**Kick-off: face drilling rig with man basket**

Our tunnelling crews hire drill rigs and wait for other people's fitters. We will build our own: a wheeled, three-boom tunnel drilling jumbo with a man basket for charging and scaling. Plan for 20 a year.

**Work at the face**
- From one set-up, drill a horseshoe face 14 m wide and 9 m high (2 m walls, 7 m arch radius), with all three drills working at once.
- Holes at least 4.8 m deep, with our stock steel: T38 shank, R35 thread, 48 mm bits. Feed thrust 32.5 kN per drill.
- The same drills must also put in bolt holes square to the tunnel axis.
- The basket carries 450 kg to any part of the face. Guard rail at least 1.1 m above its floor, and shelter overhead.
- The operator must see the face over the booms, under a roof that passes the ISO 3449 falling-object test.

**Getting there**
- In travel order: no more than 3.4 m wide, 4.2 m high and 18.5 m long.
- Mass 49 t at most.
- Climb a 1-in-10 decline without site power.

**Site supply**
- 380 V, 50 Hz, no more than 325 kW installed.
- Power and water points may be 80 m behind the rig.

**Conditions and upkeep**
- Water, rock grit, falling stones and constant vibration.
- Crews must be able to take up wear and change wearing parts underground with hand tools. Spares should be few and common to all booms.
- Emergency stops within reach of the operator, the basket crew and anyone beside the rig.

**Money**
- Built cost below EUR 900,000 per rig, with no more than EUR 50,000 of dedicated tooling for the whole design.

Processes and suppliers are open. Show me the load cases first, and tell me plainly what you can't meet.

The designer's answer:

**From a travel drift to a 14 m face**

The face is more than four times as wide as the rig may be on the road, so reach decides the layout. The hard points are the foot of the wall, 7 m out at floor level, and the crown at 9 m.

I put the side booms on posts 1150 mm from the centreline, with lift pins at 2930 mm. Each swings ±45° and has 5050 to 7450 mm from lift pin to tilt pin. The foot of the wall then needs about 6.4 m of that length. The centre boom is shorter and sits lower and further forward; it cannot reach the crown, so the side booms drill there.

A boom fixed at 6.4 m would be simpler. But it makes the rig 17.8 m long in travel, close to the limit, against 16.5 m with a telescope drawn in. Its feed would also stand about 2.6 m further back at the foot of the wall than straight ahead. That is more than the feed's 2.4 m extension, with nothing left for an uneven face. So the booms telescope.

The feed must also lie back past its own boom. A crank arm sets it 550 mm aside, because a boom that points down rises at its root through the space behind the feed. Beyond the arm, a rollover turns 360° and a pitch joint turns 90°, for the bolt holes. The pitch pin is 1060 mm ahead of the rollover flange and the housing ends at 970 mm, so the feed swings down in front of it.

The basket gets a fourth boom, with two 2800 mm stages, above the centre boom. Hanging it on a drill boom would cost a drill.

**Holding a boom still**

A side boom weighs about 4.3 t by my tally, with its centre 6.7 m from the lift pin when everything is run out: 4.3 × 9.81 × 6.7 = 283 kN m. The 190 mm lift cylinder pushes 595 kN at 21 MPa on a 0.566 m lever, which gives 337 kN m with the boom level.

Tilt needs about 43 kN m for the feed run forward. Its 140 mm cylinder gives 323 kN × 0.170 m = 55 kN m at the worse end of travel. The pitch cylinder's eye lies at 45° below the pin, so the lever is 219 mm at both ends: 177 kN × 0.219 m = 39 kN m, against about 23 for a feed drawn right back. Thrust 0.485 m above the pin adds 16 and leaves nothing in hand, so the bore must grow.

Swing is the hard one. At 28° and full reach, with the feed upright, thrust acts 4.38 m from the post: 32.5 × 4.38 = 142 kN m. On a 0.241 m lever that locks 29 MPa into the 160 mm cylinder. I considered a rotary actuator, but the rollover's unit, already 510 kg, gives only 28 kN m. I kept the cylinder, counting on the rod in its hole to share the load further out than 28°. That isn't enough. At the foot of the wall, 32.5 × 5.85 = 190 kN m on 0.174 m makes 54 MPa: the side posts need a stronger swing drive, worked out for that plus the nose foot's preload. With the feed rolled outward there, its own swing falls short too: 32.5 × 1.35 = 44 kN m against 192 kN × 0.194 m = 37. It needs a larger cylinder.

The inner boom tube is S355, 250 × 20 mm. At the front pads, weight bends it with about 140 kN m. Thrust at 45°, with the feed rolled outward, adds up to 139 kN m sideways. Over a section modulus of 1.31 × 10⁶ mm³ at the rounded corners, that is about 215 MPa. A 12 mm wall would see about 320 MPa, close to yield, so 20 mm stays.

It slides in a 300 × 16 mm tube on bronze pads, four to a wall at two stations. The pads screw in from outside through 35 mm doublers, so a fitter takes up wear with a pin spanner.

The long telescope cylinder is relieved at 10 MPa. Run out to 6265 mm, a 90 mm rod buckles at about 167 kN, and full pressure would push with 258 kN. The relief leaves 123 kN, a factor of only 1.4; the supplier must work it out with the stiffer barrel.

**Plates, pins and the tooling limit**

Sixty wrists a year do not pay for casting patterns, and EUR 50,000 would not go far on them. Posts, necks, wrists, arms and holders are therefore cut plate, welded and then bored in line. Boom tubes are sawn from square hollow section.

Main joints use only 90 and 80 mm pins in 42CrMo4, hardened and chromed, with flanged bronze bushes. Each pin is locked to the inner link by a set screw and turns with it, so a sealed sensor over its head reads the joint angle.

The tooling money goes into extrusions. The feed beam is aluminium, about 425 m a year, with a bead at each corner as a rail. The same section in steel adds about 440 kg near 9.8 m from the lift pin, or 42 kN m, and would leave the lift cylinder under 4% in hand. Folded stainless covers take the wear, and acetal slides run on them.

**A 5.3 m stroke in a 7.1 m beam**

A direct feed cylinder with 5340 mm of stroke would run out past the nose. I use half the stroke and double it with ropes. A 63 mm bore gives 65 kN, halved to 32.5 kN at the drill before friction. The 12 mm rope breaks at 100 kN, a factor of three. Its sheaves are only about ten rope diameters across, so the ropes are wearing parts.

The extension cylinder can pull the feed forward with 47 kN, enough to keep the nose foot on the rock against the thrust. That preload also reaches the boom, so it should be kept low at wide swing.

**Carrier, crew and supply**

The booms put most of the weight on the front axle, about 40 t by estimate. So that axle is a rigid 45 t unit and the rear one steers. A 140 kW diesel drives all four wheels. The cab rises 1600 mm on scissors for the view. Front jacks slide out 400 mm each side.

Each drill boom has its own 90 kW pump set, and the basket boom takes a through-drive pump. Reels at the rear carry 100 m of cable and of water hose. Hoses run along each boom through plate eyes, with loops for the telescope and wrist. A collector box on each boom puts its joint angles on one CAN cable, in place of separate leads to the carrier.

Cylinders, rollovers, rock drills, axles, engine, pumps and switchgear are bought.

The frame is welded first. Axles, driveline, jacks, machinery, reels and cab follow. Swing cylinders go in before the posts that hide them. Each boom is built on a bench with its feed or basket and hung complete, the basket boom first. Covers, doors and wheels come last.

**Where it stands against the brief**

- Face 14 × 9 m: reach met on paper. Side booms span over 16 m and reach over 10 m high. Three drills at once: not shown. Each has its pump set, but the heat for the 90 kW oil cooler and the room between booms must be worked out.
- Hole depth: met, 5.3 m from the nose foot. The drill and guides suit the stock steel.
- Thrust 32.5 kN: missed. The feed gives that only before friction in its sheaves and slides, so its cylinder needs a 70 mm bore: 21 × 3.85 / 2 = 40 kN, with a factor of 2.5 on the rope. Its 45 mm rod, 2.7 m out, buckles at 55 kN with pinned ends, against 81 of push: it must be thicker, or shown to be clamped at its ends. At wide swing it can't be held (21 × 20.1 × 0.174 / 5.85 = 13 kN at the foot of the wall); near the floor at full reach the lift must grow: 32.5 × 2.93 = 95 kN m and about 260 of weight, against 595 × 0.517 = 308. The cylinders are 210 bar units, so beyond about 20° at full reach (15° with the feed rolled outward) thrust must drop until the side posts have their stronger swing drive.
- Cross holes: met for angle, where the tunnel has room for a 7.5 m feed, but not for full thrust. Even with a side boom drawn in and straight ahead, the drill line passes 7.6 m from the post, where the swing cylinder holds as little as 13 kN at 21 MPa. In the roof the lift falls short too: thrust adds 32.5 × 7.3 = 237 kN m to about 4.3 × 9.81 × 4.3 = 181 of weight, against 337. Will less thrust do, or must the new swing drive hold 247 kN m plus preload, and the lift 418? The wrist would have to grow with them: thrust alone puts 32.5 × 1.8 = 59 kN m on the feed swing and 32.5 × 2.2 = 72 on tilt, against 37 and 55 at their worse ends. A level feed must roll round the outboard way, or it meets its own wrist.
- Basket: the lift gives 302 kN m against about 245 with 450 kg at full reach: met on paper. The face needs about 9.4 m of its 11.3 m boom.
- Basket rail: met, 1122 mm. Shelter: partly met. It covers only the rear of the basket, with 1.48 m under its ribs, so the crew must crouch. It must cover the whole floor at standing height and fold for travel.
- View: to be tried with the cab up. Cab roof: to be tested to ISO 3449.
- Width: the carrier meets it at 3.07 m over the stop buttons. The side booms must swing in about 6°, over a lowered centre feed; to be tried.
- Height: 3.80 m over the cab's scanner and 3.89 m over the side booms' drills, with those booms level. The larger wheels that the load calls for add up to 0.18 m, which makes 4.07 m. The basket roof clears 4.2 m only with its boom about 7° down, or 8.5° on those wheels, and the centre feed lowered first; to be tried.
- Length: met, 16.5 m.
- Mass: missed. My tally is about 52 t before oil, hoses and the larger wheels. Over 3 t must go, or can you accept more?
- Gradient: met on paper. First gear gives 0.8 × 750 × 4.8 × 20 / 0.685 = 84 kN at the tyres, against 52 × 9.81 × (0.10 slope + 0.03 rolling) = 66 kN. Larger wheels, at most 0.86 m in radius to clear the side boxes, would leave only 57.6 / 0.86 = 67 kN, so the axle ratio must rise from 20 to 25, which gives 84 kN again.
- Power: met, about 305 kW at 380 V. Supply distance: met, 100 m.
- Stops: met for the operator and the basket crew, with two in the cab and one in the basket. Partly met beside the rig: the carrier's four sit near its front and rear, 7 m apart, so someone midway must walk 3.5 m, and there is none beside the booms. Pull-wire stops must run along both sides and the feeds.
- Hand-tool upkeep: partly met. Screwed pads, slides and guides need only hand tools. The basket boom's tail pads can be changed only with its tubes drawn out, and pressed bushes need a puller. The tubes need access holes with flush plugs for those pads.
- Common spares: partly met. All four booms share main bushes and wear pads, but not all cylinders.
- Water, grit and vibration: to be tested, after a fatigue sum for the boom welds. The basket boom has no scrapers at its tube mouths and needs them, with more room than the 15 mm now left ahead of the outer tube when the boom is drawn in.
- Cost and tooling: not costed; quotes for parts and dies must come first. Cut plate, hollow section, shared pins and few dies serve both.

Four weak spots remain. In travel each front tyre carries about 20 t, which the tyre supplier must approve. Tables give a 14.00-24 far less: all four wheels must grow, and the fenders and rear arches with them. With every boom to one side and all feeds swung outward, I estimate only about 2° of tipping margin. The controls must stop the booms well short of that pose by their angles, at limits set by a tilt test. The swing bushes see about 77 MPa, heavy for bronze even at slow speed, and a roof hole at full thrust would make it about 115: they must be longer. And hose loops hang 1.2 m below the wrists, so they drag when the floor row is drilled and can burst; they must hang higher.

**Weak at wide swing, near tipping**

The model that follows has none of these changes. The swing drive and bushes, lift, wrist and feed cylinders, pose lock, wheels, axle ratio, basket roof, scrapers, access holes, stops, hoses and mass hold up its release.

design.py (build123d, millimetres) builds the pieces and their assembly, and ends with product, the parts list, where each made piece names the folder of its shop programs. Its other words: bodies: what moves as one, the first standing still; joins: how the copies of a body hold; joints: a tree, each at 0 in the pose drawn; stops: copies that meet at the end of a range; loops: pins that close a linkage; couples: gears, screws, belts and cables; cables: drawn only; order: each copy with the way it comes from, and how far; show: about six seconds of the product at work; carries: the load of its use; yearly: how many are made in a year; spec: the ratings, loads, sizes and flows of such a product; drives: what moves each axis; tools: tool points with their payload. Part 1 of 6:

FILE: design.py
"""Three-boom tunnel drilling jumbo with a man basket, standing on its jacks.

The rig is laid out with x forward from the front axle, y to the driver's left and z up.
Each link has a frame of its own on its joint, with x along the link.
"""

import math
from collections import defaultdict, namedtuple

from build123d import *


# ---------------------------------------------------------------- pose
# root: swing axis at the height of the lift pin; hand: the side to which the wrist is cranked;
# climb and aim: the feed's angles to the rig's own axis
Boom = namedtuple("Boom", "size root hand lever swing lift telescope climb aim extension")
POST_X, POST_Y, POST_Z = -715, 1150, 2930
CENTRE_X, CENTRE_Z, BASKET_Z = -155, 2240, 3210
BOOMS = {
    "centre": Boom("Short", (CENTRE_X, 0, CENTRE_Z), 1, -90, -3, 6.3, 1700, 1.5, 0.3, 290),
    "left": Boom("Long", (POST_X, POST_Y, POST_Z), 1, 180, 12.5, 9.8, 1500, 2, 3.4, 30),
    "right": Boom("Long", (POST_X, -POST_Y, POST_Z), -1, 180, -15.6, 10.5, 2300, 2.7, -2.6, 460),
}
BASKET_SWING, BASKET_LIFT, BASKET_STAGES, BASKET_SLEW = 0, 15.6, (1150, 610), 2
CAB_RAISED, OUTRIGGER_OUT, JACK_DOWN = 150, 360, 270

# ---------------------------------------------------------------- ranges
SWING_RANGE, LIFT_RANGE, TILT_RANGE = (-45, 45), (-42, 65), (-65, 42)
ROLL_RANGE, PITCH_RANGE = (-180, 180), (0, 90)
EXTENSION, HOLE_DEPTH = 2400, 5340
BASKET_SWING_RANGE, BASKET_LIFT_RANGE, SLEW_RANGE, STAGE = (-42, 42), (-25, 55), (-45, 45), 2800
CAB_STROKE, OUTRIGGER_STROKE, JACK_STROKE, STEER, ROCK = 1600, 400, JACK_DOWN + 300, 26, 8
PRESSURE, THRUST, BASKET_LOAD = 21, 32500, 450  # MPa, N, kg

# ---------------------------------------------------------------- pin joints
Pivot = namedtuple("Pivot", "name d gap lug boss")  # pin diameter, room in the fork, lug thickness, boss diameter
SWING = Pivot("Swing", 90, 820, 50, 200)  # pin and bush sizes
LIFT = Pivot("Lift", 90, 340, 50, 200)
TILT = Pivot("Tilt", 80, 210, 40, 150)
YAW = Pivot("Yaw", 80, 270, 40, 150)
BUSH_WALL, BUSH_FLANGE, BUSH_PRESS, END_PLAY, PIN_PLAY = 5, 4.6, 0.1, 0.4, 0.1
WELD_FIT, DIMPLE = 0.4, 5  # play of a plate round the boss that is welded into it; reach of a set screw into its pin
POST_PLAY = 1.2  # more end play over a swing post, whose shelves are welded far apart
SENSOR_RING, SENSOR_HEIGHT = 26, 30  # the sensor's screws stand this far outside the pin
CIRCLIPS = {40: (37.5, 1.75), 50: (47, 2), 60: (57, 2), 80: (76.5, 2.5)}  # DIN 471: groove diameter, ring thickness
HEX = {6: (10, 4), 8: (13, 5.3), 10: (16, 6.4), 12: (18, 7.5), 16: (24, 10), 20: (30, 12.5), 24: (36, 15)}  # ISO 4017
CLEAR = {3: 3.4, 6: 6.6, 8: 9, 10: 11, 12: 13.5, 16: 17.5, 20: 22, 24: 26}  # ISO 273, medium
COARSE = {3: 0.5, 6: 1, 8: 1.25, 10: 1.5, 12: 1.75, 16: 2, 20: 2.5, 24: 3}
NIPPLE, GLAND, PORT, PORT_PITCH = (10, 1), (16, 1.5), 48, 2  # fine threads: DIN 71412 nipple, EN 62444 gland, ISO 6149 port
RAIL_TUBE, THIN_TUBE = (34, 3, 85), (22, 3, 60)  # diameter, wall, bend radius

# ---------------------------------------------------------------- cylinders
# ends: width of the cross tubes at base and rod; grips: length of their pins under the head
Ram = namedtuple("Ram", "name bore rod tube stroke closed pin ends grips piped")
SWING_RAM = Ram("Swing", 160, 70, 185, 400, 705, 60, (188, 188), (250, 250), True)
BASKET_SWING_RAM = Ram("Basket swing", 100, 56, 118, 410, 660, 50, (125, 125), (167, 167), True)
LIFT_RAM = Ram("Lift", 190, 100, 220, 920, 1410, 80, (338, 298), (440, 360), True)
BASKET_RAM = LIFT_RAM._replace(name="Basket lift", bore=180, tube=210, ends=(388, 348), grips=(490, 410))
TILT_RAM = Ram("Tilt", 140, 70, 158, 485, 775, 60, (158, 208), (190, 290), True)
YAW_RAM = Ram("Yaw", 125, 63, 145, 430, 1038, 50, (148, 208), (190, 250), False)
PITCH_RAM = Ram("Pitch", 125, 70, 145, 450, 782, 60, (148, 148), (190, 190), True)
LONG_RAM = Ram("Long telescope", 125, 90, 145, 2400, 3865, 50, (225, 209), (300, 250), False)
SHORT_RAM = Ram("Short telescope", 125, 90, 145, 1800, 2945, 50, (225, 209), (300, 250), False)
EXTENSION_RAM = Ram("Extension", 70, 45, 82, EXTENSION, 2660, 40, (149, 81), (190, 122), False)
FIRST_RAM = Ram("First stage", 110, 80, 125, STAGE, 3200, 50, (126, 126), (167, 167), True)
SECOND_RAM = Ram("Second stage", 110, 80, 125, STAGE, 5100, 50, (275, 229), (300, 250), False)
LEVEL_RAM = Ram("Level", 80, 50, 95, 285, 618, 50, (208, 158), (290, 190), False)
CAB_RAM = Ram("Cab", 90, 56, 105, 615, 1590, 50, (125, 125), (167, 167), True)
OUTRIGGER_RAM = Ram("Outrigger", 63, 40, 76, OUTRIGGER_STROKE, 1070, 40, (217, 217), (350, 250), False)
JACK_RAM = Ram("Jack", 140, 90, 158, JACK_STROKE, 1030, 80, (200, 179), (220, 200), False)
RELIEF = {LONG_RAM: 10, SHORT_RAM: 10, FIRST_RAM: 8, SECOND_RAM: 4, EXTENSION_RAM: 3}

# ---------------------------------------------------------------- post and boom
LIFT_X, LIFT_FOOT, LIFT_EYE = 310, (80, -560), (1850, -280)
POST_MID, POST_RIBS = -295, (85, -675)
EAR, HEAVY_EAR = 20, 30  # plates of the cylinder ears
Linkage = namedtuple("Linkage", "ram lever z base plate range")  # swing lever, its height and its cylinder's reach
SWINGS = {"Long": Linkage(SWING_RAM, 280, -270, 900, HEAVY_EAR, SWING_RANGE), "Basket": Linkage(BASKET_SWING_RAM, 300, -275, 860, EAR, BASKET_SWING_RANGE)}
SWINGS["Short"] = SWINGS["Long"]._replace(z=-280)
OUTER, INNER, WALL, TAIL, ROOT_DOUBLER = 300, 250, 12, -130, 15
OUTER_WALL, INNER_WALL = 16, 20  # of the drill booms
MOUTH = {"Long": 3950, "Short": 3030}  # from the lift pin to the outer tube's end
TELESCOPES = {"Long": LONG_RAM, "Short": SHORT_RAM}
PAD_STATIONS = {"Long": (2740, 3730), "Short": (2140, 2810)}
HEAD = 1100  # from the mouth to the tilt pin, drawn in
TELESCOPE_HOSES, TELESCOPE_FOOT, INNER_TAIL, INNER_END, INNER_PIN = 145, 160, 230, -960, -1025  # inside the tubes
PAD_D, PAD_PITCH, PAD_APART, PAD_LENGTH, DOUBLER = 68, 2, 108, 59.8, 35  # pads and plate thickness
MOUTH_SIZE, MOUTH_BOLTS = 384, 336
BOX_X = 800  # collector box on the outer tube

# ---------------------------------------------------------------- wrist, rollover and holder
TILT_FOOT, TILT_EYE = (-1000, -270), (80, -285)
NECK_GAP, NECK_PLATE, NECK_SILL = 160, 15, -132  # plate thickness
YAW_X, YAW_LEVER, YAW_FOOT, YAW_EDGE, YAW_GUARD = 400, 300, -850, 376, 10
CRANK = (270, 550)  # from the feed swing pin to the rollover's flange
ROLL_D, ROLL_LENGTH, ROLL_BOLT_R, ROLL_BOLT_ANGLES = 360, 970, 165, (70, 90, 110, 250, 270, 290)
SADDLE_BOLTS, SADDLE = [(x, y) for x in (170, 830) for y in (-60, 60)], 35  # plate thickness
PITCH_AT = (1060, 315)  # pitch pin ahead of the housing, so that the feed clears it over 90 degrees
PITCH_Y, PITCH_FOOT, PITCH_EYE, TORQUE_X = 290, (53, 96), (219, -219), 230  # pitch linkage
TORQUE_D, TORQUE_WALL, TORQUE_ENDS = 140, 25, (-105, PITCH_Y + 105)
HOLDER_SIDE, HOLDER_PLATE, HOLDER_TOP, LEDGES = 85, 20, 145, (-950, 450)  # plate thickness
EXTENSION_FOOT = (880, 120)  # inside the holder

# ---------------------------------------------------------------- feed
BEAM, BEAM_SPLICE = 7075, 1075  # the extrusion is welded from two lengths
BEAM_HOME = (-5360, 170)  # the beam's rear lower edge from the pitch pin
BEAD_Y, BEAD_Z, BEAD, COVER = 102, (25, 165), 25, 1.5
CHANNEL, BEAM_SIDE, BEAM_FLOOR = 76, 90, (12, 50)  # inside of the section
SLIDE, SLIDE_BOLT, SLIDE_BOLTS_APART = 300, 43, 200
DECK_Z, CARRIAGE, CARRIAGE_WIDTH = 195, 20, 344
DRILL_Z, DRILL_X, DRILL_LENGTH, SHANK, DRILL_ROD = 315, 385, 1093, 147, 5525
DRUM_CARRIAGE, CRADLE, STEADY, CRADLE_HALF = 170, 880, 4250, 450  # middles of the three carriages; the outer two stop the cradle
DRILL_BOLTS, DRILL_FOOT, STEADY_FOOT = (500, 210), 32, 12
DRUM_X, DRUM_Z, DRUM_D, DRUM_CORE, DRUM_HEIGHT = -15, DECK_Z + CARRIAGE + 26, 420, 324, 140
DRUM_AXLE, DRUM_AXLE_HEAD = DRUM_HEIGHT + 33.2, 6.8
FEED_RAM_Z, FEED_BLOCK, TAIL_PLATE, ROPE_D = 105, 38, 25, 12  # rope drive in the channel
SHEAVE_Z, SHEAVE_D, SHEAVE_ROOT, SHEAVE_WIDTH, SHEAVE_AXLE = 120, 130, 110, 20, 60
BEAM_ANCHOR, CRADLE_ANCHOR, ROPE_LUG = (56, 68), (380, 48, 173), 30
FOOT_Z, FOOT_D, NOSE_SHOE, GUIDE_D = 95, 250, 200, 80
HOSE, HOSE_BRACKET, HANGER, HOSE_EYE = 34, (3260, 207), 250, 110  # hose diameter; reach of the long and the short hanger
WRIST_EYE_X, ARM_EYE = -830, (100, 300)

# ---------------------------------------------------------------- basket
BASKET_OUTER, BASKET_MOUTH, MIDDLE_TAIL, MIDDLE_MOUTH, BASKET_REACH = 350, 4750, 200, 5340, 5680
BASKET_LIFT_X, BASKET_PADS, FIRST_RAM_EYE, SECOND_RAM_FOOT = 340, (4550, 4955), (5240, 300), 300
BASKET_ROOT = Pivot("Basket lift", 90, 390, 50, 200)
TIP_TAIL, TIP_END, TIP_PIN = -5260, -210, -280  # inside the tubes
PAD_TRACK = {OUTER: PAD_APART, BASKET_OUTER: 180}  # across the rows of pads that bear in a tube of this size
HORN, LEVEL_FOOT, SLEW_X, TABLE_Z, SLEW_HEIGHT = (-55, -205), (760, -165), 720, -60, 110  # levelling linkage
BASKET_REAR, BASKET_FRONT, BASKET_SIDE, BASKET_CORNER = -300, 1270, 720, 190
FLOOR_Z, KICK, MID_RAIL, TOP_RAIL, ROOF_Z, RAIL_D = 75, 190, 630, 1185, 1600, RAIL_TUBE[0]
ROOF_POSTS, DESK, STAGE_VALVE_X = [(-110, -380), (-110, 380)], (90, -230, 1100), 3850

# ---------------------------------------------------------------- collector box and its board
BOX, POCKET, BOX_FLOOR, LID = (220, 140, 50), (172, 124, 12), 10, 4  # sizes
SEAL_PATH, SEAL_CORD, SEAL_GROOVE, STANDOFF_HOLE = (180, 132, 16), 3, (4, 2.3), (6, 7.5)  # groove: width and depth; hole: tapped and drilled
BOX_BOLTS, BOARD, BOARD_HOLES, BOARD_Z, GLANDS, GLAND_Z = (196, 116), (130, 84), (120, 74), BOX_FLOOR + 8, (-42, -14, 14, 42), 25

# ---------------------------------------------------------------- carrier
WHEELBASE, REAR, SIDE = 4900, -8200, 1450
TYRE_D, TYRE_WIDTH, RIM_D, TRACK = 1370, 375, 610, 2500  # 14.00-24
HUB_Z, HUB_FACE, WHEEL_BOLTS, KINGPIN = TYRE_D / 2, 1320, (10, 335), 900
WEB_Y, WEB, BELLY, WEB_TOP, DECK = 500, 40, 520, 1290, 1320  # chassis sections
FLANGE_Y, FLANGE_WIDTH, MOUNT_Y = 550, 200, 590
HOOD_FRONT, HOOD_TOP, HOOD_SILL, HOOD_BREAK, SKIN = -3650, 2540, 850, -7200, 6
ARCH_REAR, ARCH_TOP, ARCH_KNEE, BOX_REAR, BOX_FRONT = -6150, 1670, -4370, -3900, -890
FLOOR, DUCT, TOWER_DUCT, CROSSINGS = 16, (-3780, 850), (-2120, 1250), (-3200, -2200)  # where the hoses pass the decks
SUPPORT_X, SUPPORT, SUPPORT_TOP, SUPPORT_WALL_Y = -1140, 30, 3380, 465
TOWER_REAR, TOWER_KNEE, TOWER_BROW, TOWER_TOP, TOWER_IN = -2250, 2100, -1900, 3050, 1050
CROSS_X, CROSS_Z, CROSS, CROSS_PLATE = 1075, 655, (350, 2060, 450), 16
JACK, JACK_Y, JACK_Z, REAR_JACK = 220, 1340, (430, 1490), (-5980, 1200)  # rear jacks
CAB_REAR, CAB_FRONT, CAB_SIDE, CAB_FLOOR, CAB_HEIGHT, CAB_WAIST, CAB_BROW = -3615, -1200, 1000, 1440, 2160, 860, -1620
SCISSOR, SCISSOR_FOOT, SCISSOR_SHUT, SCISSOR_PLATE = 2250, (-3530, 950), 400, 30  # cab lift
SCISSOR_Y = (269, 300, 331, 362)  # inner ears, inner arms, outer arms, outer ears
CAB_RAM_FOOT, CAB_RAM_EYE = (-1325, 850), (700, 180)
REEL_AT, REEL_D, REEL_CORE, REEL_WIDTH = (-4550, 2440), 1600, 800, 400  # core and width
RAIL_POSTS, RAIL_Y, RAIL_HEIGHT = (-7180, -6250, -5100, -3980), 1370, 860
ENGINE_X, GEARBOX_X, CRANK_Z = -6650, -3980, 1420  # under the hood
ENGINE_TORQUE, FIRST_GEAR, AXLE_RATIO = 750, 4.8, 20  # N m and ratios

# bought units on four bolts: spacing along and across, thread, thickness of the foot
Feet = namedtuple("Feet", "x y thread foot")
FEET = {
    "Pump motor": Feet(419, 660, 16, 34), "Oil tank floor": Feet(960, 600, 12, 10), "Fuel tank floor": Feet(620, 500, 12, 10),
    "Cabinet floor": Feet(760, 400, 12, 10), "Compressor": Feet(940, 560, 12, 10), "Water pump": Feet(900, 420, 12, 10),
    "Battery": Feet(560, 440, 12, 10), "Oil cooler": Feet(500, 260, 12, 10), "Lubricator": Feet(200, 200, 12, 10),
    "Valve bank": Feet(560, 160, 12, 10), "Boom control box": Feet(340, 300, 12, 10),
    "Engine": Feet(700, 2 * MOUNT_Y, 20, 25), "Transmission": Feet(240, 2 * MOUNT_Y, 20, 25), "Radiator": Feet(100, 2 * MOUNT_Y, 20, 25),
    "Seat": Feet(300, 620, 12, 10), "Central cabinet": Feet(200, 660, 12, 10), "Seated panel": Feet(200, 420, 12, 10),
    "Standing panel": Feet(200, 520, 12, 10), "Steering column": Feet(120, 440, 12, 10),
}
SEATS = {
    "left bay": [("Oil tank floor", -6680, 1050), ("Cabinet floor", -7610, 1130)],
    "right bay": [("Pump motor", -7480, -1020)],
    "arch": [("Pump motor", -5550, 1020)],
    "left box": [("Water pump", -1600, 1050), ("Fuel tank floor", -3500, 1030), ("Oil cooler", -2700, 700)],
    "right box": [("Compressor", -1600, -1050), ("Battery", -3500, -1050), ("Lubricator", -2330, -1150)],
    "rails": [("Transmission", GEARBOX_X, 0), ("Radiator", -7520, 0), ("Engine", ENGINE_X, 0)],
    "web": [("Valve bank", GEARBOX_X, 880)],
    "tower": [("Valve bank", -1680, 1550), ("Valve bank", -1680, 1850), ("Boom control box", -1560, 2250), ("Boom control box", -1560, 2660)],
    "cab": [("Seat", -2550, 0), ("Central cabinet", -3440, 450), ("Seated panel", -2050, 0), ("Standing panel", -1750, 600), ("Steering column", -1600, -550)],
}

S355, S235, ALLOY, ALUMINIUM, BRONZE = "structural steel S355", "mild steel S235", "alloy steel 42CrMo4", "aluminium 6061-T6", "phosphor bronze"
YELLOW, BLACK, SLATE, WHITE, BLUE = "#eda01e paint", "#1d1f24 paint", "#46505f paint", "#d5d5da paint", "#2b5c94 paint"


# ================================================================ features that many pieces share
CUT = Mode.SUBTRACT
PIECES = {}


def title(make):
    return make.__name__.removeprefix("make_").replace("_", " ").capitalize()


def made(material=S355, finish=YELLOW, **more):
    """Enters a piece that the shop makes in the parts list."""
    def enter(make):
        PIECES[title(make)] = {"folder": make.__name__.removeprefix("make_"), "material": material, "finish": finish, **more}
        return make
    return enter


def bought(name, finish, kg=None, material="steel", **more):
    """Enters a bought piece in the parts list."""
    def enter(make):
        PIECES[title(make)] = {"bought": name, "material": material, "finish": finish, **({"grams": kg * 1000} if kg else {}), **more}
        return make
    return enter


def thread(d, start, end, male=False, pitch=None):
    return {"male": male, "d": d, "pitch": pitch or COARSE[d], "from": list(start), "to": list(end)}


def polar(r, degrees):
    return r * math.cos(math.radians(degrees)), r * math.sin(math.radians(degrees))


def ring(count, diameter, start=0):
    return [polar(diameter / 2, start + 360 * k / count) for k in range(count)]


def corners(length, width, x=0, y=0):
    return [(x + i * length / 2, y + j * width / 2) for i in (-1, 1) for j in (-1, 1)]


def sized(points, d):
    return [(x, y, d) for x, y in points]


def outline(*points, r=0):
    """A polygon; a third number, or r, rounds the corner."""
    with BuildSketch() as face:
        Polygon(*[p[:2] for p in points], align=None)
        for radius in {(*p, r)[2] for p in points} - {0}:
            spots = [p[:2] for p in points if (*p, r)[2] == radius]
            fillet([v for v in face.vertices() if any(math.dist((v.X, v.Y), spot) < 1e-4 for spot in spots)], radius)
    return face.sketch


def panel(x0, x1, y0, y1, r=0):
    return outline((x0, y0), (x1, y0), (x1, y1), (x0, y1), r=r)


def pad(length, width, r=0):
    return panel(-length / 2, length / 2, -width / 2, width / 2, r)


def disc(d, x=0, y=0):
    with BuildSketch() as face:
        with Locations((x, y)):
            Circle(d / 2)
    return face.sketch


def lug(*rounds):
    """An outline drawn anticlockwise over corners (x, y) and round circles (x, y, radius)."""
    rounds = [(Vector(c[:2]), (*c, 0)[2]) for c in rounds]
    pairs = list(zip(rounds, rounds[1:] + rounds[:1]))
    normals = [math.degrees(math.atan2((b - a).Y, (b - a).X) - math.acos((r - s) / (b - a).length)) for (a, r), (b, s) in pairs]
    with BuildSketch() as face:
        with BuildLine():
            for k, ((a, r), (b, s)) in enumerate(pairs):
                before, after = normals[k - 1], normals[k]
                if r:
                    ThreePointArc(*[a + polar(r, before + (after - before) % 360 * part) for part in (0, 0.5, 1)])
                Line(a + polar(r, after), b + polar(s, after))
        make_face()
    return face.sketch


def block(x0, x1, y0, y1, z0, z1, mode=Mode.ADD, r=0):
    """A box between limits, its edges rounded by r."""
    low = (min(x0, x1), min(y0, y1), min(z0, z1))
    box = Solid.make_box(abs(x1 - x0), abs(y1 - y0), abs(z1 - z0), Plane(low))
    add(box.fillet(r, box.edges()) if r else box, mode=mode)


def rod(start, end, d, mode=Mode.ADD, edge=0):
    """A round from point to point, its ends chamfered by edge."""
    way = Vector(end) - Vector(start)
    bar = Solid.make_cylinder(d / 2, way.length, Plane(start, z_dir=way))
    add(bar.chamfer(edge, None, bar.edges().filter_by(GeomType.CIRCLE)) if edge else bar, mode=mode)


def bore(start, end, d):
    """A reamed hole with a lead-in at both mouths."""
    rod(start, end, d, CUT)
    for a, b in ((start, end), (end, start)):
        add(Solid.make_cone(d / 2 + 1, d / 2, 1, Plane(a, z_dir=Vector(b) - Vector(a))), mode=CUT)


def plate(face, t, holes=(), bores=(), windows=()):
    """A cut plate, centred on z = 0."""
    with BuildPart() as part:
        with BuildSketch():
            add(face)
            if windows:
                add(list(windows), mode=CUT)
            for d in sorted({hole[2] for hole in holes}):
                with Locations(*[hole[:2] for hole in holes if hole[2] == d]):
                    Circle(d / 2, mode=CUT)
        extrude(amount=t / 2, both=True)
        for x, y, d in bores:
            bore((x, y, -t / 2), (x, y, t / 2), d)
    return part.part


def fork_plate(face, pivot, tip, x=0, y=0, bores=(), holes=()):
    """One side of a main joint's fork: bush seat, sensor threads and a grease way from the tip."""
    reach, way = pivot.d / 2 + SENSOR_RING, math.copysign(1, tip)
    with BuildPart() as part:
        add(plate(face, pivot.lug, [(x, y - reach, 10), (x, y + reach, 10), *holes], [(x, y, pivot.d + 2 * BUSH_WALL), *bores]))
        rod((x + tip + way, y, 0), (x + tip - 12 * way, y, 0), NIPPLE[0], CUT)
        rod((x + tip, y, 0), (x, y, 0), NIPPLE[0] - NIPPLE[1], CUT)
    return part.part


def strip(path, t, r):
    """The section of a folded sheet about its middle line, with inside radius r."""
    points = [Vector(p) for p in path]
    ways = [(b - a).normalized() for a, b in zip(points, points[1:])]
    left, right = [], []
    for p, a, b in zip(points, ways[:1] + ways, ways + ways[-1:]):
        out, turn = Vector(-(a + b).Y, (a + b).X) * (t / 2 / (1 + a.dot(b))), a.cross(b).Z
        radii = (0, 0) if abs(turn) < 1e-9 else (r, r + t) if turn > 0 else (r + t, r)
        left.append(((p + out).X, (p + out).Y, radii[0]))
        right.append(((p - out).X, (p - out).Y, radii[1]))
    return outline(*right, *left[::-1])


def folded(path, t, width, holes=(), r=None):
    """Sheet folded along z; holes are (from, to, diameter)."""
    with BuildPart() as part:
        extrude(strip(path, t, r or 2 * t), amount=width / 2, both=True)
        for start, end, d in holes:
            rod(start, end, d, CUT)
    return part.part


def box_tube(size, wall, x0, x1, pins=(), holes=()):
    """Square hollow section along x, with pin bores (x, diameter) along y."""
    with BuildPart() as part:
        with BuildSketch(Plane.YZ.offset(x0)):
            RectangleRounded(size, size, 2 * wall)
            RectangleRounded(size - 2 * wall, size - 2 * wall, wall, mode=CUT)
        extrude(amount=x1 - x0)
        for x, d in pins:
            bore((x, -size / 2, 0), (x, size / 2, 0), d)
        for start, end, d in holes:
            rod(start, end, d, CUT)
    return part.part


def round_tube(d, wall, length):
    with BuildPart() as part:
        with BuildSketch():
            Circle(d / 2)
            Circle(d / 2 - wall, mode=CUT)
        extrude(amount=length)
    return part.part


def bent(points, d, wall, radius):
    """Tube bent through corner points."""
    with BuildPart() as part:
        with BuildLine() as path:
            FilletPolyline(*points, radius=radius)
        with BuildSketch(Plane(points[0], z_dir=Vector(points[1]) - Vector(points[0]))):
            Circle(d / 2)
            Circle(d / 2 - wall, mode=CUT)
        sweep(path=path.line)
    return part.part


def turned(*profile):
    """A profile of (diameter, z), revolved about z."""
    with BuildPart() as part:
        with BuildSketch(Plane.XZ):
            Polygon(*[(d / 2, z) for d, z in profile], align=None)
        revolve(axis=Axis.Z)
    return part.part


# ================================================================ pins, bushes and fasteners
def main_pin(pivot):
    d, length, head = pivot.d - PIN_PLAY, pivot.gap + 2 * pivot.lug + 4, pivot.d + 16
    middle = -pivot.gap / 2 - pivot.lug
    with BuildPart() as part:
        add(turned((0, -length), (d - 6, -length), (d, 3 - length), (d, 0), (head, 0), (head, 10), (head - 4, 12), (0, 12)))
        rod((d, 0, middle), (d / 2 - DIMPLE - 1, 0, middle), 16.5, CUT)  # for the set screw
    return part.part


def grooved(d, grip):
    """The profile of a shank with a DIN 471 groove, from its free end up to z = 0."""
    (groove, clip), shank = CIRCLIPS[d], d - PIN_PLAY
    near, far, end = -grip - END_PLAY, -grip - END_PLAY - clip - 0.15, -grip - (9 if d <= 60 else 11)
    return [(shank - 3, end), (shank, end + 1.5), (shank, far), (groove, far), (groove, near), (shank, near), (shank, 0)]


def ram_pin(d, grip):
    shank, head = grooved(d, grip), d + 10
    return turned((0, shank[0][1]), *shank, (head, 0), (head, 7), (head - 2, 8), (0, 8))


def bush(pin, length):
    """The bore closes to the pin's size when the bush is pressed in."""
    d = pin + BUSH_PRESS
    seat, flange = d + 2 * BUSH_WALL, pin + 44
    with BuildPart() as part:
        add(turned((d + 2, -length), (seat - 2, -length), (seat, 2 - length), (seat, 0), (flange, 0), (flange, BUSH_FLANGE),
                   (d + 2, BUSH_FLANGE), (d, BUSH_FLANGE - 1), (d, 1 - length)))
        rod((0, 0, -length / 2), (seat, 0, -length / 2), 7, CUT)  # grease hole
    return part.part


def boss(pivot, beside=0, above=0):
    """Hollow bar, bored in line with the plates beside it after welding; an M16 set screw reaches into the pin."""
    half = pivot.gap / 2 - BUSH_FLANGE - END_PLAY - beside
    with BuildPart() as part:
        with Locations((0, 0, -above / 2)):
            Cylinder(pivot.boss / 2, 2 * half - above)
        bore((0, 0, -half), (0, 0, half - above), pivot.d)
        rod((0, 0, 0), (pivot.boss, 0, 0), 16, CUT)
    return part.part


@made(ALLOY, "chrome")
def make_swing_pin():
    return main_pin(SWING)


@made(ALLOY, "chrome")
def make_lift_pin():
    return main_pin(LIFT)


@made(ALLOY, "chrome")
def make_tilt_pin():
    return main_pin(TILT)


@made(ALLOY, "chrome")
def make_yaw_pin():
    return main_pin(YAW)


@made(ALLOY, "chrome")
def make_basket_lift_pin():
    return main_pin(BASKET_ROOT)


@made(ALLOY, "chrome")
def make_pin_40x122():
    return ram_pin(40, 122)


@made(ALLOY, "chrome")
def make_pin_40x190():
    return ram_pin(40, 190)


@made(ALLOY, "chrome")
def make_pin_40x250():
    return ram_pin(40, 250)


@made(ALLOY, "chrome")
def make_pin_40x350():
    return ram_pin(40, 350)


@made(ALLOY, "chrome")
def make_pin_50x61():
    return ram_pin(50, 61)


@made(ALLOY, "chrome")
def make_pin_50x167():
    return ram_pin(50, 167)


@made(ALLOY, "chrome")
def make_pin_50x190():
    return ram_pin(50, 190)


@made(ALLOY, "chrome")
def make_pin_50x250():
    return ram_pin(50, 250)


@made(ALLOY, "chrome")
def make_pin_50x290():
    return ram_pin(50, 290)


@made(ALLOY, "chrome")
def make_pin_50x300():
    return ram_pin(50, 300)


@made(ALLOY, "chrome")
def make_pin_60x190():
    return ram_pin(60, 190)


@made(ALLOY, "chrome")
def make_pin_60x250():
    return ram_pin(60, 250)


@made(ALLOY, "chrome")
def make_pin_60x290():
    return ram_pin(60, 290)


@made(ALLOY, "chrome")
def make_pin_80x200():
    return ram_pin(80, 200)


@made(ALLOY, "chrome")
def make_pin_80x220():
    return ram_pin(80, 220)


@made(ALLOY, "chrome")
def make_pin_80x360():
    return ram_pin(80, 360)


@made(ALLOY, "chrome")
def make_pin_80x410():
    return ram_pin(80, 410)


@made(ALLOY, "chrome")
def make_pin_80x440():
    return ram_pin(80, 440)


@made(ALLOY, "chrome")
def make_pin_80x490():
    return ram_pin(80, 490)


@made(BRONZE, "bronze")
def make_boom_bush():
    return bush(LIFT.d, LIFT.lug - 1)


@made(BRONZE, "bronze")
def make_wrist_bush():
    return bush(TILT.d, TILT.lug - 1)


def make_bolt(d, length):
    """Class 10.9."""
    flats, height = HEX[d]
    with BuildPart() as part:
        with BuildSketch():
            RegularPolygon(flats / 2, 6, major_radius=False)
        extrude(amount=height)
        rod((0, 0, 0), (0, 0, -length), d)
    return part.part


def make_set_screw(length):
    with BuildPart() as part:
        rod((0, 0, 0), (0, 0, -length), 16)
        with BuildSketch():
            RegularPolygon(4, 6, major_radius=False)
        extrude(amount=-13, mode=CUT)
    return part.part


PIECES["Nut"] = {"bought": "ISO4032 M20"}


def make_nut():
    with BuildPart() as part:
        with BuildSketch():
            RegularPolygon(HEX[20][0] / 2, 6, major_radius=False)
            Circle(10, mode=CUT)
        extrude(amount=18)
    return part.part


def make_grommet(hole, bore_, wall):
    lip, half = hole + 6, wall / 2
    return turned((bore_, -half - 4), (hole, -half - 4), (lip, -half), (hole, -half), (hole, half), (lip + 6, half), (lip + 6, half + 4), (bore_, half + 4))


def make_circlip(d):
    groove, t = CIRCLIPS[d]
    with BuildPart() as part:
        add(round_tube(groove + d / 5, d / 10, t))  # without its plier lugs
        block(0, d, -0.25, 0.25, 0, t, CUT)
    return part.part


@bought("grease nipple M10x1, DIN 71412 A, straight", "zinc steel", 0.0061, "zinc steel", threads=[thread(10, (0, 0, -5.5), (0, 0, 0), True, 1)])
def make_grease_nipple():
    with BuildPart() as part:
        add(turned((0, -5.5), (8.8, -5.5), (10, -4.9), (10, 1), (6, 3), (4.9, 4.4), (4.9, 5.8), (6.5, 6.8), (6.5, 7.9), (3.2, 10.5), (0, 10.5)))
        with BuildSketch():
            RegularPolygon(5.5, 6, major_radius=False, rotation=30)
        extrude(amount=3)
        rod((0, 0, -5.5), (0, 0, 3), 2.5, CUT)
    return part.part


def angle_sensor(pivot):
    reach = pivot.d / 2 + SENSOR_RING
    with BuildPart() as part:
        rod((0, 0, 0), (0, 0, SENSOR_HEIGHT), 2 * reach + 26, edge=2)
        rod((0, 0, 0), (0, 0, 13), pivot.d + 18, CUT)  # the pin's head turns in this recess
        block(-25, 25, -20, 20, SENSOR_HEIGHT - 5, SENSOR_HEIGHT + 20, r=4)
        rod((25, 0, SENSOR_HEIGHT + 10), (45, 0, SENSOR_HEIGHT + 10), 14)  # keyed M12 plug
        for y in (-reach, reach):
            rod((0, y, 0), (0, y, SENSOR_HEIGHT), CLEAR[10], CUT)
    return part.part


@bought("contactless absolute angle sensor for a 90 mm pin, 24 V, IP67", BLACK, 1.6, "aluminium")
def make_boom_sensor():
    return angle_sensor(LIFT)


@bought("contactless absolute angle sensor for an 80 mm pin, 24 V, IP67", BLACK, 1.3, "aluminium")
def make_wrist_sensor():
    return angle_sensor(TILT)


# ================================================================ hydraulic cylinders
def sold_as(ram):
    valves = "holding valve" + (f", piston side relieved at {RELIEF[ram]} MPa" if ram in RELIEF else "")
    return f"hydraulic cylinder {ram.bore}/{ram.rod} x {ram.stroke}, cross tubes {ram.ends[0]} and {ram.ends[1]} for {ram.pin} mm pins, {valves}, 210 bar"


def ram_stations(ram):
    """Along the closed cylinder: the bore's floor, the piston's front, the gland's back and front."""
    floor = ram.pin + 30
    piston = floor + ram.bore // 2
    return floor, piston, piston + ram.stroke, piston + ram.stroke + ram.rod


def cross_tube(ram, x, width):
    rod((x, -width / 2, 0), (x, width / 2, 0), 1.8 * ram.pin)
    rod((x, -width / 2, 0), (x, width / 2, 0), ram.pin, CUT)


def barrel(ram):
    floor, _, gland, front = ram_stations(ram)
    top = ram.tube / 2
    with BuildPart() as part:
        rod((ram.pin * 0.7, 0, 0), (front, 0, 0), ram.tube, edge=3)
        block(floor, floor + 90, -30, 30, 0, top + (30 if ram.piped else 10))  # holding valve with both ports
        if ram.piped:
            block(gland - 35, gland, -18, 18, 0, top + 28)
            rod((floor + 90, 0, top + 15), (gland - 35, 0, top + 15), 16)
        rod((floor, 0, 0), (gland, 0, 0), ram.bore, CUT)
        rod((gland, 0, 0), (front, 0, 0), ram.rod + 0.2, CUT)
        cross_tube(ram, 0, ram.ends[0])
    return part.part


def piston_rod(ram):
    floor, piston, _, _ = ram_stations(ram)
    with BuildPart() as part:
        rod((floor, 0, 0), (piston, 0, 0), ram.bore - 0.2)
        rod((piston, 0, 0), (ram.closed, 0, 0), ram.rod)
        cross_tube(ram, ram.closed, ram.ends[1])
    return part.part


@bought(sold_as(SWING_RAM), YELLOW)
def make_swing_barrel():
    return barrel(SWING_RAM)


@bought(sold_as(SWING_RAM), "chrome")
def make_swing_rod():
    return piston_rod(SWING_RAM)


@bought(sold_as(BASKET_SWING_RAM), YELLOW)
def make_basket_swing_barrel():
    return barrel(BASKET_SWING_RAM)


@bought(sold_as(BASKET_SWING_RAM), "chrome")
def make_basket_swing_rod():
    return piston_rod(BASKET_SWING_RAM)


@bought(sold_as(LIFT_RAM), YELLOW)
def make_lift_barrel():
    return barrel(LIFT_RAM)


@bought(sold_as(LIFT_RAM), "chrome")
def make_lift_rod():
    return piston_rod(LIFT_RAM)


@bought(sold_as(BASKET_RAM), YELLOW)
def make_basket_lift_barrel():
    return barrel(BASKET_RAM)


@bought(sold_as(BASKET_RAM), "chrome")
def make_basket_lift_rod():
    return piston_rod(BASKET_RAM)


@bought(sold_as(TILT_RAM), BLACK)
def make_tilt_barrel():
    return barrel(TILT_RAM)


@bought(sold_as(TILT_RAM), "chrome")
def make_tilt_rod():
    return piston_rod(TILT_RAM)


@bought(sold_as(YAW_RAM), YELLOW)
def make_yaw_barrel():
    return barrel(YAW_RAM)


@bought(sold_as(YAW_RAM), "chrome")
def make_yaw_rod():
    return piston_rod(YAW_RAM)


@bought(sold_as(PITCH_RAM), BLACK)
def make_pitch_barrel():
    return barrel(PITCH_RAM)


@bought(sold_as(PITCH_RAM), "chrome")
def make_pitch_rod():
    return piston_rod(PITCH_RAM)


@bought(sold_as(LONG_RAM), YELLOW)
def make_long_telescope_barrel():
    return barrel(LONG_RAM)


@bought(sold_as(LONG_RAM), "chrome")
def make_long_telescope_rod():
    return piston_rod(LONG_RAM)


@bought(sold_as(SHORT_RAM), YELLOW)
def make_short_telescope_barrel():
    return barrel(SHORT_RAM)


@bought(sold_as(SHORT_RAM), "chrome")
def make_short_telescope_rod():
    return piston_rod(SHORT_RAM)


@bought(sold_as(EXTENSION_RAM), BLACK)
def make_extension_barrel():
    return barrel(EXTENSION_RAM)


@bought(sold_as(EXTENSION_RAM), "chrome")
def make_extension_rod():
    return piston_rod(EXTENSION_RAM)


@bought(sold_as(FIRST_RAM), YELLOW)
def make_first_stage_barrel():
    return barrel(FIRST_RAM)


@bought(sold_as(FIRST_RAM), "chrome")
def make_first_stage_rod():
    return piston_rod(FIRST_RAM)


@bought(sold_as(SECOND_RAM), YELLOW)
def make_second_stage_barrel():
    return barrel(SECOND_RAM)


@bought(sold_as(SECOND_RAM), "chrome")
def make_second_stage_rod():
    return piston_rod(SECOND_RAM)


@bought(sold_as(LEVEL_RAM), YELLOW)
def make_level_barrel():
    return barrel(LEVEL_RAM)


@bought(sold_as(LEVEL_RAM), "chrome")
def make_level_rod():
    return piston_rod(LEVEL_RAM)


@bought(sold_as(CAB_RAM), BLACK)
def make_cab_barrel():
    return barrel(CAB_RAM)


@bought(sold_as(CAB_RAM), "chrome")
def make_cab_rod():
    return piston_rod(CAB_RAM)


@bought(sold_as(OUTRIGGER_RAM), BLACK)
def make_outrigger_barrel():
    return barrel(OUTRIGGER_RAM)


@bought(sold_as(OUTRIGGER_RAM), "chrome")
def make_outrigger_rod():
    return piston_rod(OUTRIGGER_RAM)


@bought(sold_as(JACK_RAM), BLACK)
def make_jack_barrel():
    return barrel(JACK_RAM)


@bought(sold_as(JACK_RAM), "chrome")
def make_jack_rod():
    return piston_rod(JACK_RAM)


# ================================================================ swing post
@made()
def make_swing_boss():
    return boss(SWING, above=POST_PLAY)


def post_rib(pivot):
    half = pivot.gap / 2
    return plate(outline((-130, -70), (-55, -half), (125, -half), (125, half), (-55, half), (-130, 70)), 25, [(0, 0, SWING.boss + WELD_FIT)])


@made()
def make_post_rib():
    return post_rib(LIFT)


@made()
def make_basket_post_rib():
    return post_rib(BASKET_ROOT)


def post_cheek(x):
    foot = (x + LIFT_FOOT[0], LIFT_FOOT[1])
    face = lug((-60, -698), (150, -698), (*foot, 100), (x + 115, -60), (x, 0, 115), (-60, 108), (-60, -75), (110, -140), (110, -420), (-60, -485))
    return fork_plate(face, LIFT, 115, x, 0, [(*foot, LIFT_RAM.pin)])


@made()
def make_post_cheek():
    return post_cheek(LIFT_X)


@made()
def make_basket_post_cheek():
    return post_cheek(BASKET_LIFT_X)


def swing_lever(linkage):
    eye_ = (linkage.lever, 0)
    return plate(lug((0, 0, 130), (*eye_, linkage.ram.pin + 5)), linkage.plate, [(0, 0, SWING.boss + WELD_FIT)], [(*eye_, linkage.ram.pin)])


@made()
def make_swing_lever():
    return swing_lever(SWINGS["Long"])


@made()
def make_basket_swing_lever():
    return swing_lever(SWINGS["Basket"])


def swing_foot(boom):
    """Where the swing cylinder is pinned to the support: square to the lever at mid swing."""
    linkage, reach = SWINGS[boom.size], (-1, 0, 0) if boom.lever == -90 else (0, -boom.hand, 0)
    return Vector(boom.root) + (*polar(linkage.lever, boom.lever), linkage.z) + Vector(reach) * linkage.base


@made()
def make_swing_yoke():
    """Runs from wall to wall and takes both side booms' swing cylinders."""
    x, y, _ = swing_foot(BOOMS["left"])
    face = lug((SUPPORT_X, -WALL_IN), (SUPPORT_X + 25, -WALL_IN), (x, -y, 65), (x, y, 65), (SUPPORT_X + 25, WALL_IN), (SUPPORT_X, WALL_IN))
    return plate(face, HEAVY_EAR, bores=[(x, -y, SWING_RAM.pin), (x, y, SWING_RAM.pin)])


@made()
def make_swing_ear():
    """Sits in the corner of web and wall and takes the centre boom's swing cylinder."""
    x, y, _ = swing_foot(BOOMS["centre"])
    return plate(lug((SUPPORT_X, -WALL_IN), (x + 90, -WALL_IN), (x, y, 65), (SUPPORT_X, y + 130)), HEAVY_EAR, bores=[(x, y, SWING_RAM.pin)])


@made()
def make_ram_ear():
    """Takes a 50 pin, 125 from the face that it is welded to."""
    return plate(lug((-125, -90), (0, 0, 55), (-125, 90)), EAR, bores=[(0, 0, 50)])


# ================================================================ telescopic boom
FACES = (0, 90, 180, 270)  # the four walls of a tube, as turns about x


def pad_spots(size, x=0):
    """Four pads to a wall, beside the corners of the tube that slides on them."""
    return corners(PAD_APART, PAD_TRACK[size], x)


def wall_holes(size, spots, d):
    return [h for x, s in spots for h in (((x, s, -size), (x, s, size), d), ((x, -size, s), (x, size, s), d))]


def pad_holes(size, stations):
    return [h for x in stations for h in wall_holes(size, pad_spots(size, x), PAD_D + 2)]


def root_holes(size, hose_x):
    """For the key to the set screw, the telescope's hoses and the collector box's bolts."""
    return [((0, 0, 0), (0, 0, size), 30), ((hose_x, 0, 0), (hose_x, 0, size), 70),
            *[((x, y, 0), (x, y, size), 6) for x, y in corners(*BOX_BOLTS, BOX_X)]]


def outer_tube(size):
    return box_tube(OUTER, OUTER_WALL, TAIL, MOUTH[size], [(0, LIFT.d), (TELESCOPE_FOOT, 50)],
        [*root_holes(OUTER, TELESCOPE_HOSES), *pad_holes(OUTER, PAD_STATIONS[size])])


def inner_tube(size):
    return box_tube(INNER, INNER_WALL, INNER_TAIL - MOUTH[size] - HEAD, INNER_END, [(INNER_PIN, 50)])


@made()
def make_long_outer_tube():
    return outer_tube("Long")


@made()
def make_short_outer_tube():
    return outer_tube("Short")


@made()
def make_long_inner_tube():
    return inner_tube("Long")


@made()
def make_short_inner_tube():
    return inner_tube("Short")


@made()
def make_lift_boss():
    return boss(LIFT, OUTER_WALL + ROOT_DOUBLER)


@made()
def make_root_doubler():
    """Its second hole clears the head and the circlip of the telescope's pin."""
    return plate(lug((0, 0, 122), (280, 0, 50)), ROOT_DOUBLER, [(TELESCOPE_FOOT, 0, 80)], [(0, 0, LIFT.d)])


def lift_ear(size):
    """Laps on the tube's side wall"""
    lap = -LIFT_EYE[1] - size / 2 + 70
    return plate(lug((0, 0, 90), (60, lap, 60), (-230, lap, 60)), HEAVY_EAR, bores=[(0, 0, LIFT_RAM.pin)])


@made()
def make_lift_ear():
    return lift_ear(OUTER)


def pad_threads(size):
    return [thread(PAD_D, (x, y, -DOUBLER / 2), (x, y, DOUBLER / 2), pitch=PAD_PITCH) for x, y in pad_spots(size)]


def pad_doubler(size):
    half = size / 2 - 30
    face = outline((-190, 0), (-90, -half), (90, -half), (190, 0), (90, half), (-90, half), r=25)
    return plate(face, DOUBLER, sized(pad_spots(size), PAD_D))


@made(threads=pad_threads(OUTER))
def make_pad_doubler():
    return pad_doubler(OUTER)


@made(threads=pad_threads(BASKET_OUTER))
def make_basket_pad_doubler():
    return pad_doubler(BASKET_OUTER)


@made(BRONZE, "bronze", threads=[thread(PAD_D, (0, 0, -DOUBLER - 4), (0, 0, 0), True, PAD_PITCH)])
def make_wear_pad():
    """Set to 0.2 of play on the inner tube with a pin spanner, and kept there by medium thread locker."""
    nose = PAD_D - 4
    with BuildPart() as part:
        add(turned((0, -PAD_LENGTH), (nose - 4, -PAD_LENGTH), (nose, 2 - PAD_LENGTH), (nose, -DOUBLER - 6), (PAD_D, -DOUBLER - 4),
                   (PAD_D, -1.5), (PAD_D - 3, 0), (0, 0)))
        for x in (-20, 20):
            rod((x, 0, 0), (x, 0, -10), 8.5, CUT)
    return part.part


@made()
def make_mouth_flange():
    return plate(pad(MOUTH_SIZE, MOUTH_SIZE, 24), 20, sized(corners(MOUTH_BOLTS, MOUTH_BOLTS), 12), windows=[pad(OUTER + WELD_FIT, OUTER + WELD_FIT, 2 * OUTER_WALL)])


@made("rubber NBR", "black rubber")
def make_scraper():
    return plate(pad(MOUTH_SIZE, MOUTH_SIZE, 24), 8, sized(corners(MOUTH_BOLTS, MOUTH_BOLTS), CLEAR[12]), windows=[pad(INNER - 1, INNER - 1, 2 * INNER_WALL)])  # its lip presses on the tube


@made(S235, BLACK)
def make_scraper_frame():
    return plate(pad(MOUTH_SIZE, MOUTH_SIZE, 24), 8, sized(corners(MOUTH_BOLTS, MOUTH_BOLTS), CLEAR[12]), windows=[pad(INNER + 10, INNER + 10, 2 * INNER_WALL)])


def hanger(reach):
    """Stands on a wall; the hose bundle runs through its eye."""
    return plate(lug((0, -70), (reach, 0, 95), (0, 70)), 12, [(reach, 0, 160)])


@made(S235)
def make_hose_hanger():
    return hanger(HANGER)


@made(S235)
def make_hose_eye():
    return hanger(HOSE_EYE)


@made()
def make_neck_flange():
    return plate(panel(-138, 138, NECK_SILL, 145, 20), 20, [(0, 0, 60)])


@made()
def make_neck_side():
    """Its horn reaches round the flange and is welded to the tube as well."""
    back, eye_, under = INNER_END + 20, 62, -INNER / 2
    face = lug((*TILT_FOOT, eye_), (-780, -115), (-560, -45), (0, 0, 95), (-420, 130), (-720, 200), (back, 140),
               (back, NECK_SILL), (INNER_END, NECK_SILL), (INNER_END - 7, under), (TILT_FOOT[0] - eye_, under))
    return plate(face, NECK_PLATE, [(0, 0, TILT.boss + WELD_FIT)], [(*TILT_FOOT, TILT_RAM.pin)])


@made()
def make_neck_back():
    return folded([(INNER_END + 20, 125), (-860, 125), (-720, 180), (-420, 112), (-85, 82)], 10, NECK_GAP, r=25)


@made()
def make_neck_belly():
    return folded([(INNER_END + 20, -95), (-790, -95), (-560, -26), (-95, -68)], 10, NECK_GAP, r=25)


@made()
def make_tilt_boss():
    return boss(TILT)


# ================================================================ wrist and crank arm
WRIST_FRONT, WRIST_HALF = 160, YAW.gap / 2 + YAW.lug


@made()
def make_wrist_cheek():
    face = lug((*TILT_EYE, 70), (WRIST_FRONT, -WRIST_HALF), (WRIST_FRONT, WRIST_HALF), (0, WRIST_HALF), (0, 0, 120))
    return fork_plate(face, TILT, -120, bores=[(*TILT_EYE, TILT_RAM.pin)])


@made()
def make_wrist_lug():
    return fork_plate(lug((60, -TILT.gap / 2), (YAW_X, 0, TILT.gap / 2), (60, TILT.gap / 2)), YAW, TILT.gap / 2, YAW_X)


@made()
def make_wrist_wall():
    return plate(pad(TILT.gap, YAW.gap), 30)


@made()
def make_yaw_stay():
    cheek, edge = TILT.gap / 2 + TILT.lug, YAW_EDGE
    face = outline((-85, cheek), (120, cheek), (120, edge), (YAW_FOOT - 70, edge), (YAW_FOOT - 70, YAW_LEVER - 60, 40), (-200, cheek + 25, 100))
    return plate(face, EAR, bores=[(YAW_FOOT, YAW_LEVER, YAW_RAM.pin)])


@made()
def make_yaw_guard():
    face = outline((YAW_FOOT - 80, -95), (-250, -140), (100, -140), (100, 140), (-250, 140), (YAW_FOOT - 80, 95), r=30)
    return plate(face, YAW_GUARD, [(0, 0, 116)], windows=[panel(-790, -260, -50, 50, 30)])


@made()
def make_yaw_boss():
    return boss(YAW)


ARM_FACE = CRANK[0] - 30
ARM_WEBS = {"back": ((-48, 105), (72, 650)), "front": ((80, 90), (218, 385)), "end": ((70, 598), (ARM_FACE, 598))}


@made()
def make_arm_plate():
    face = lug((0, -YAW_LEVER, 55), (105, 0), (ARM_FACE, CRANK[1] - 175), (ARM_FACE, CRANK[1] + 150), (120, CRANK[1] + 85, 65), (0, 0, 98), (-62, -130))
    return plate(face, 20, [(0, 0, YAW.boss + WELD_FIT)], [(0, -YAW_LEVER, YAW_RAM.pin)])


@made()
def make_arm_back_web():
    return plate(pad(round(math.dist(*ARM_WEBS["back"])), 210), 15)


@made()
def make_arm_front_web():
    return plate(pad(round(math.dist(*ARM_WEBS["front"])), 210), 15)


@made()
def make_arm_end_web():
    """Closes the arm's box between the back web and the flange"""
    return plate(pad(round(math.dist(*ARM_WEBS["end"])), 210), 15)


ROLL_BOLTS = [polar(ROLL_BOLT_R, a) for a in ROLL_BOLT_ANGLES]


@made()
def make_arm_flange():
    return plate(disc(ROLL_D + 44), 30, [(0, 0, 70), *sized(ROLL_BOLTS, CLEAR[24])])


# ================================================================ rollover and feed holder
ROLLOVER = "helical hydraulic rotary actuator, 360 degrees, 28 kN m at 210 bar, with bearings, holding valve and angle sensor"


@bought(ROLLOVER, BLACK, 150, threads=[thread(24, (0, y, z), (40, y, z)) for y, z in ROLL_BOLTS])
def make_rollover_shaft():
    with BuildPart() as part:
        rod((0, 0, 0), (40, 0, 0), ROLL_D + 30, edge=2)
        rod((40, 0, 0), (880, 0, 0), 160)
        rod((880, 0, 0), (920, 0, 0), 240)  # thrust collar
        for y, z in ROLL_BOLTS:
            rod((0, y, z), (40, y, z), 24, CUT)
    return part.part


@bought(ROLLOVER, BLACK, 360, threads=[thread(24, (x, y, ROLL_D / 2), (x, y, ROLL_D / 2 - 42)) for x, y in SADDLE_BOLTS])
def make_rollover_housing():
    with BuildPart() as part:
        rod((40.2, 0, 0), (ROLL_LENGTH - 12, 0, 0), ROLL_D - 8, edge=8)
        for x in (170, 830):  # bearing collars with their mounting pads
            rod((x - 110, 0, 0), (x + 110, 0, 0), ROLL_D - 4, edge=1.5)
            block(x - 80, x + 80, -110, 110, 100, ROLL_D / 2)
        rod((900, 0, 0), (ROLL_LENGTH, 0, 0), 190, edge=4)
        for y, z in ring(12, 260):  # end cap screws
            rod((900, y, z), (ROLL_LENGTH, y, z), 26)
        block(420, 580, -50, 50, -ROLL_D / 2 - 30, -120, r=5)  # holding valve
        rod((40, 0, 0), (880, 0, 0), 160.2, CUT)
        rod((879.8, 0, 0), (920.2, 0, 0), 240.4, CUT)
        for x, y in SADDLE_BOLTS:
            rod((x, y, ROLL_D / 2), (x, y, ROLL_D / 2 - 42), 24, CUT)
    return part.part


@made(finish=BLACK)
def make_saddle_plate():
    face = outline((50, -155), (955, -155), (955, 155), (520, 155), (230, PITCH_Y + 105), (-10, PITCH_Y + 105), (-10, 150), (50, 120), r=15)
    return plate(face, SADDLE, sized(SADDLE_BOLTS, CLEAR[24]))


SADDLE_LUG = PITCH_AT[1] - ROLL_D / 2 - SADDLE


@made(finish=BLACK)
def make_saddle_lug():
    return fork_plate(lug((-420, -SADDLE_LUG), (0, 0, SADDLE_LUG), (-420, 30 - SADDLE_LUG)), TILT, SADDLE_LUG)


@made(finish=BLACK)
def make_saddle_ear():
    top = ROLL_D / 2 - PITCH_FOOT[1]
    return plate(lug((-58, top), (0, 0, 60), (160, top)), EAR, bores=[(0, 0, PITCH_RAM.pin)])


@made()
def make_holder_side():
    face = lug((-1160, HOLDER_TOP), (-1160, 50), (-900, -80), (-150, -80), (0, 0, 92), (380, -85), (*EXTENSION_FOOT, 45), (700, HOLDER_TOP))
    return plate(face, HOLDER_PLATE, [(0, 0, TILT.boss + WELD_FIT), (TORQUE_X, 0, TORQUE_D + WELD_FIT)], [(*EXTENSION_FOOT, EXTENSION_RAM.pin)])


@made()
def make_holder_floor():
    return folded([(-1130, 55), (-895, -65), (-110, -65)], 10, 2 * HOLDER_SIDE - HOLDER_PLATE, r=25)


@made()
def make_holder_chin():
    return folded([(300, -70), (385, -70), (700, 25)], 10, 2 * HOLDER_SIDE - HOLDER_PLATE, r=25)

@made()
def make_torque_tube():
    return round_tube(TORQUE_D, TORQUE_WALL, TORQUE_ENDS[1] - TORQUE_ENDS[0])


@made()
def make_torque_cap():
    return plate(disc(TORQUE_D - 12), 6, [(0, 0, 9)])  # vented


@made()
def make_pitch_lever():
    return plate(lug((*PITCH_EYE, 60), (TORQUE_X, 0, TORQUE_D / 2 + 24)), EAR, [(TORQUE_X, 0, TORQUE_D + WELD_FIT)], [(*PITCH_EYE, PITCH_RAM.pin)])


def slide_bolts(x=0):
    return corners(SLIDE_BOLTS_APART, 2 * (BEAD_Y + SLIDE_BOLT), x)
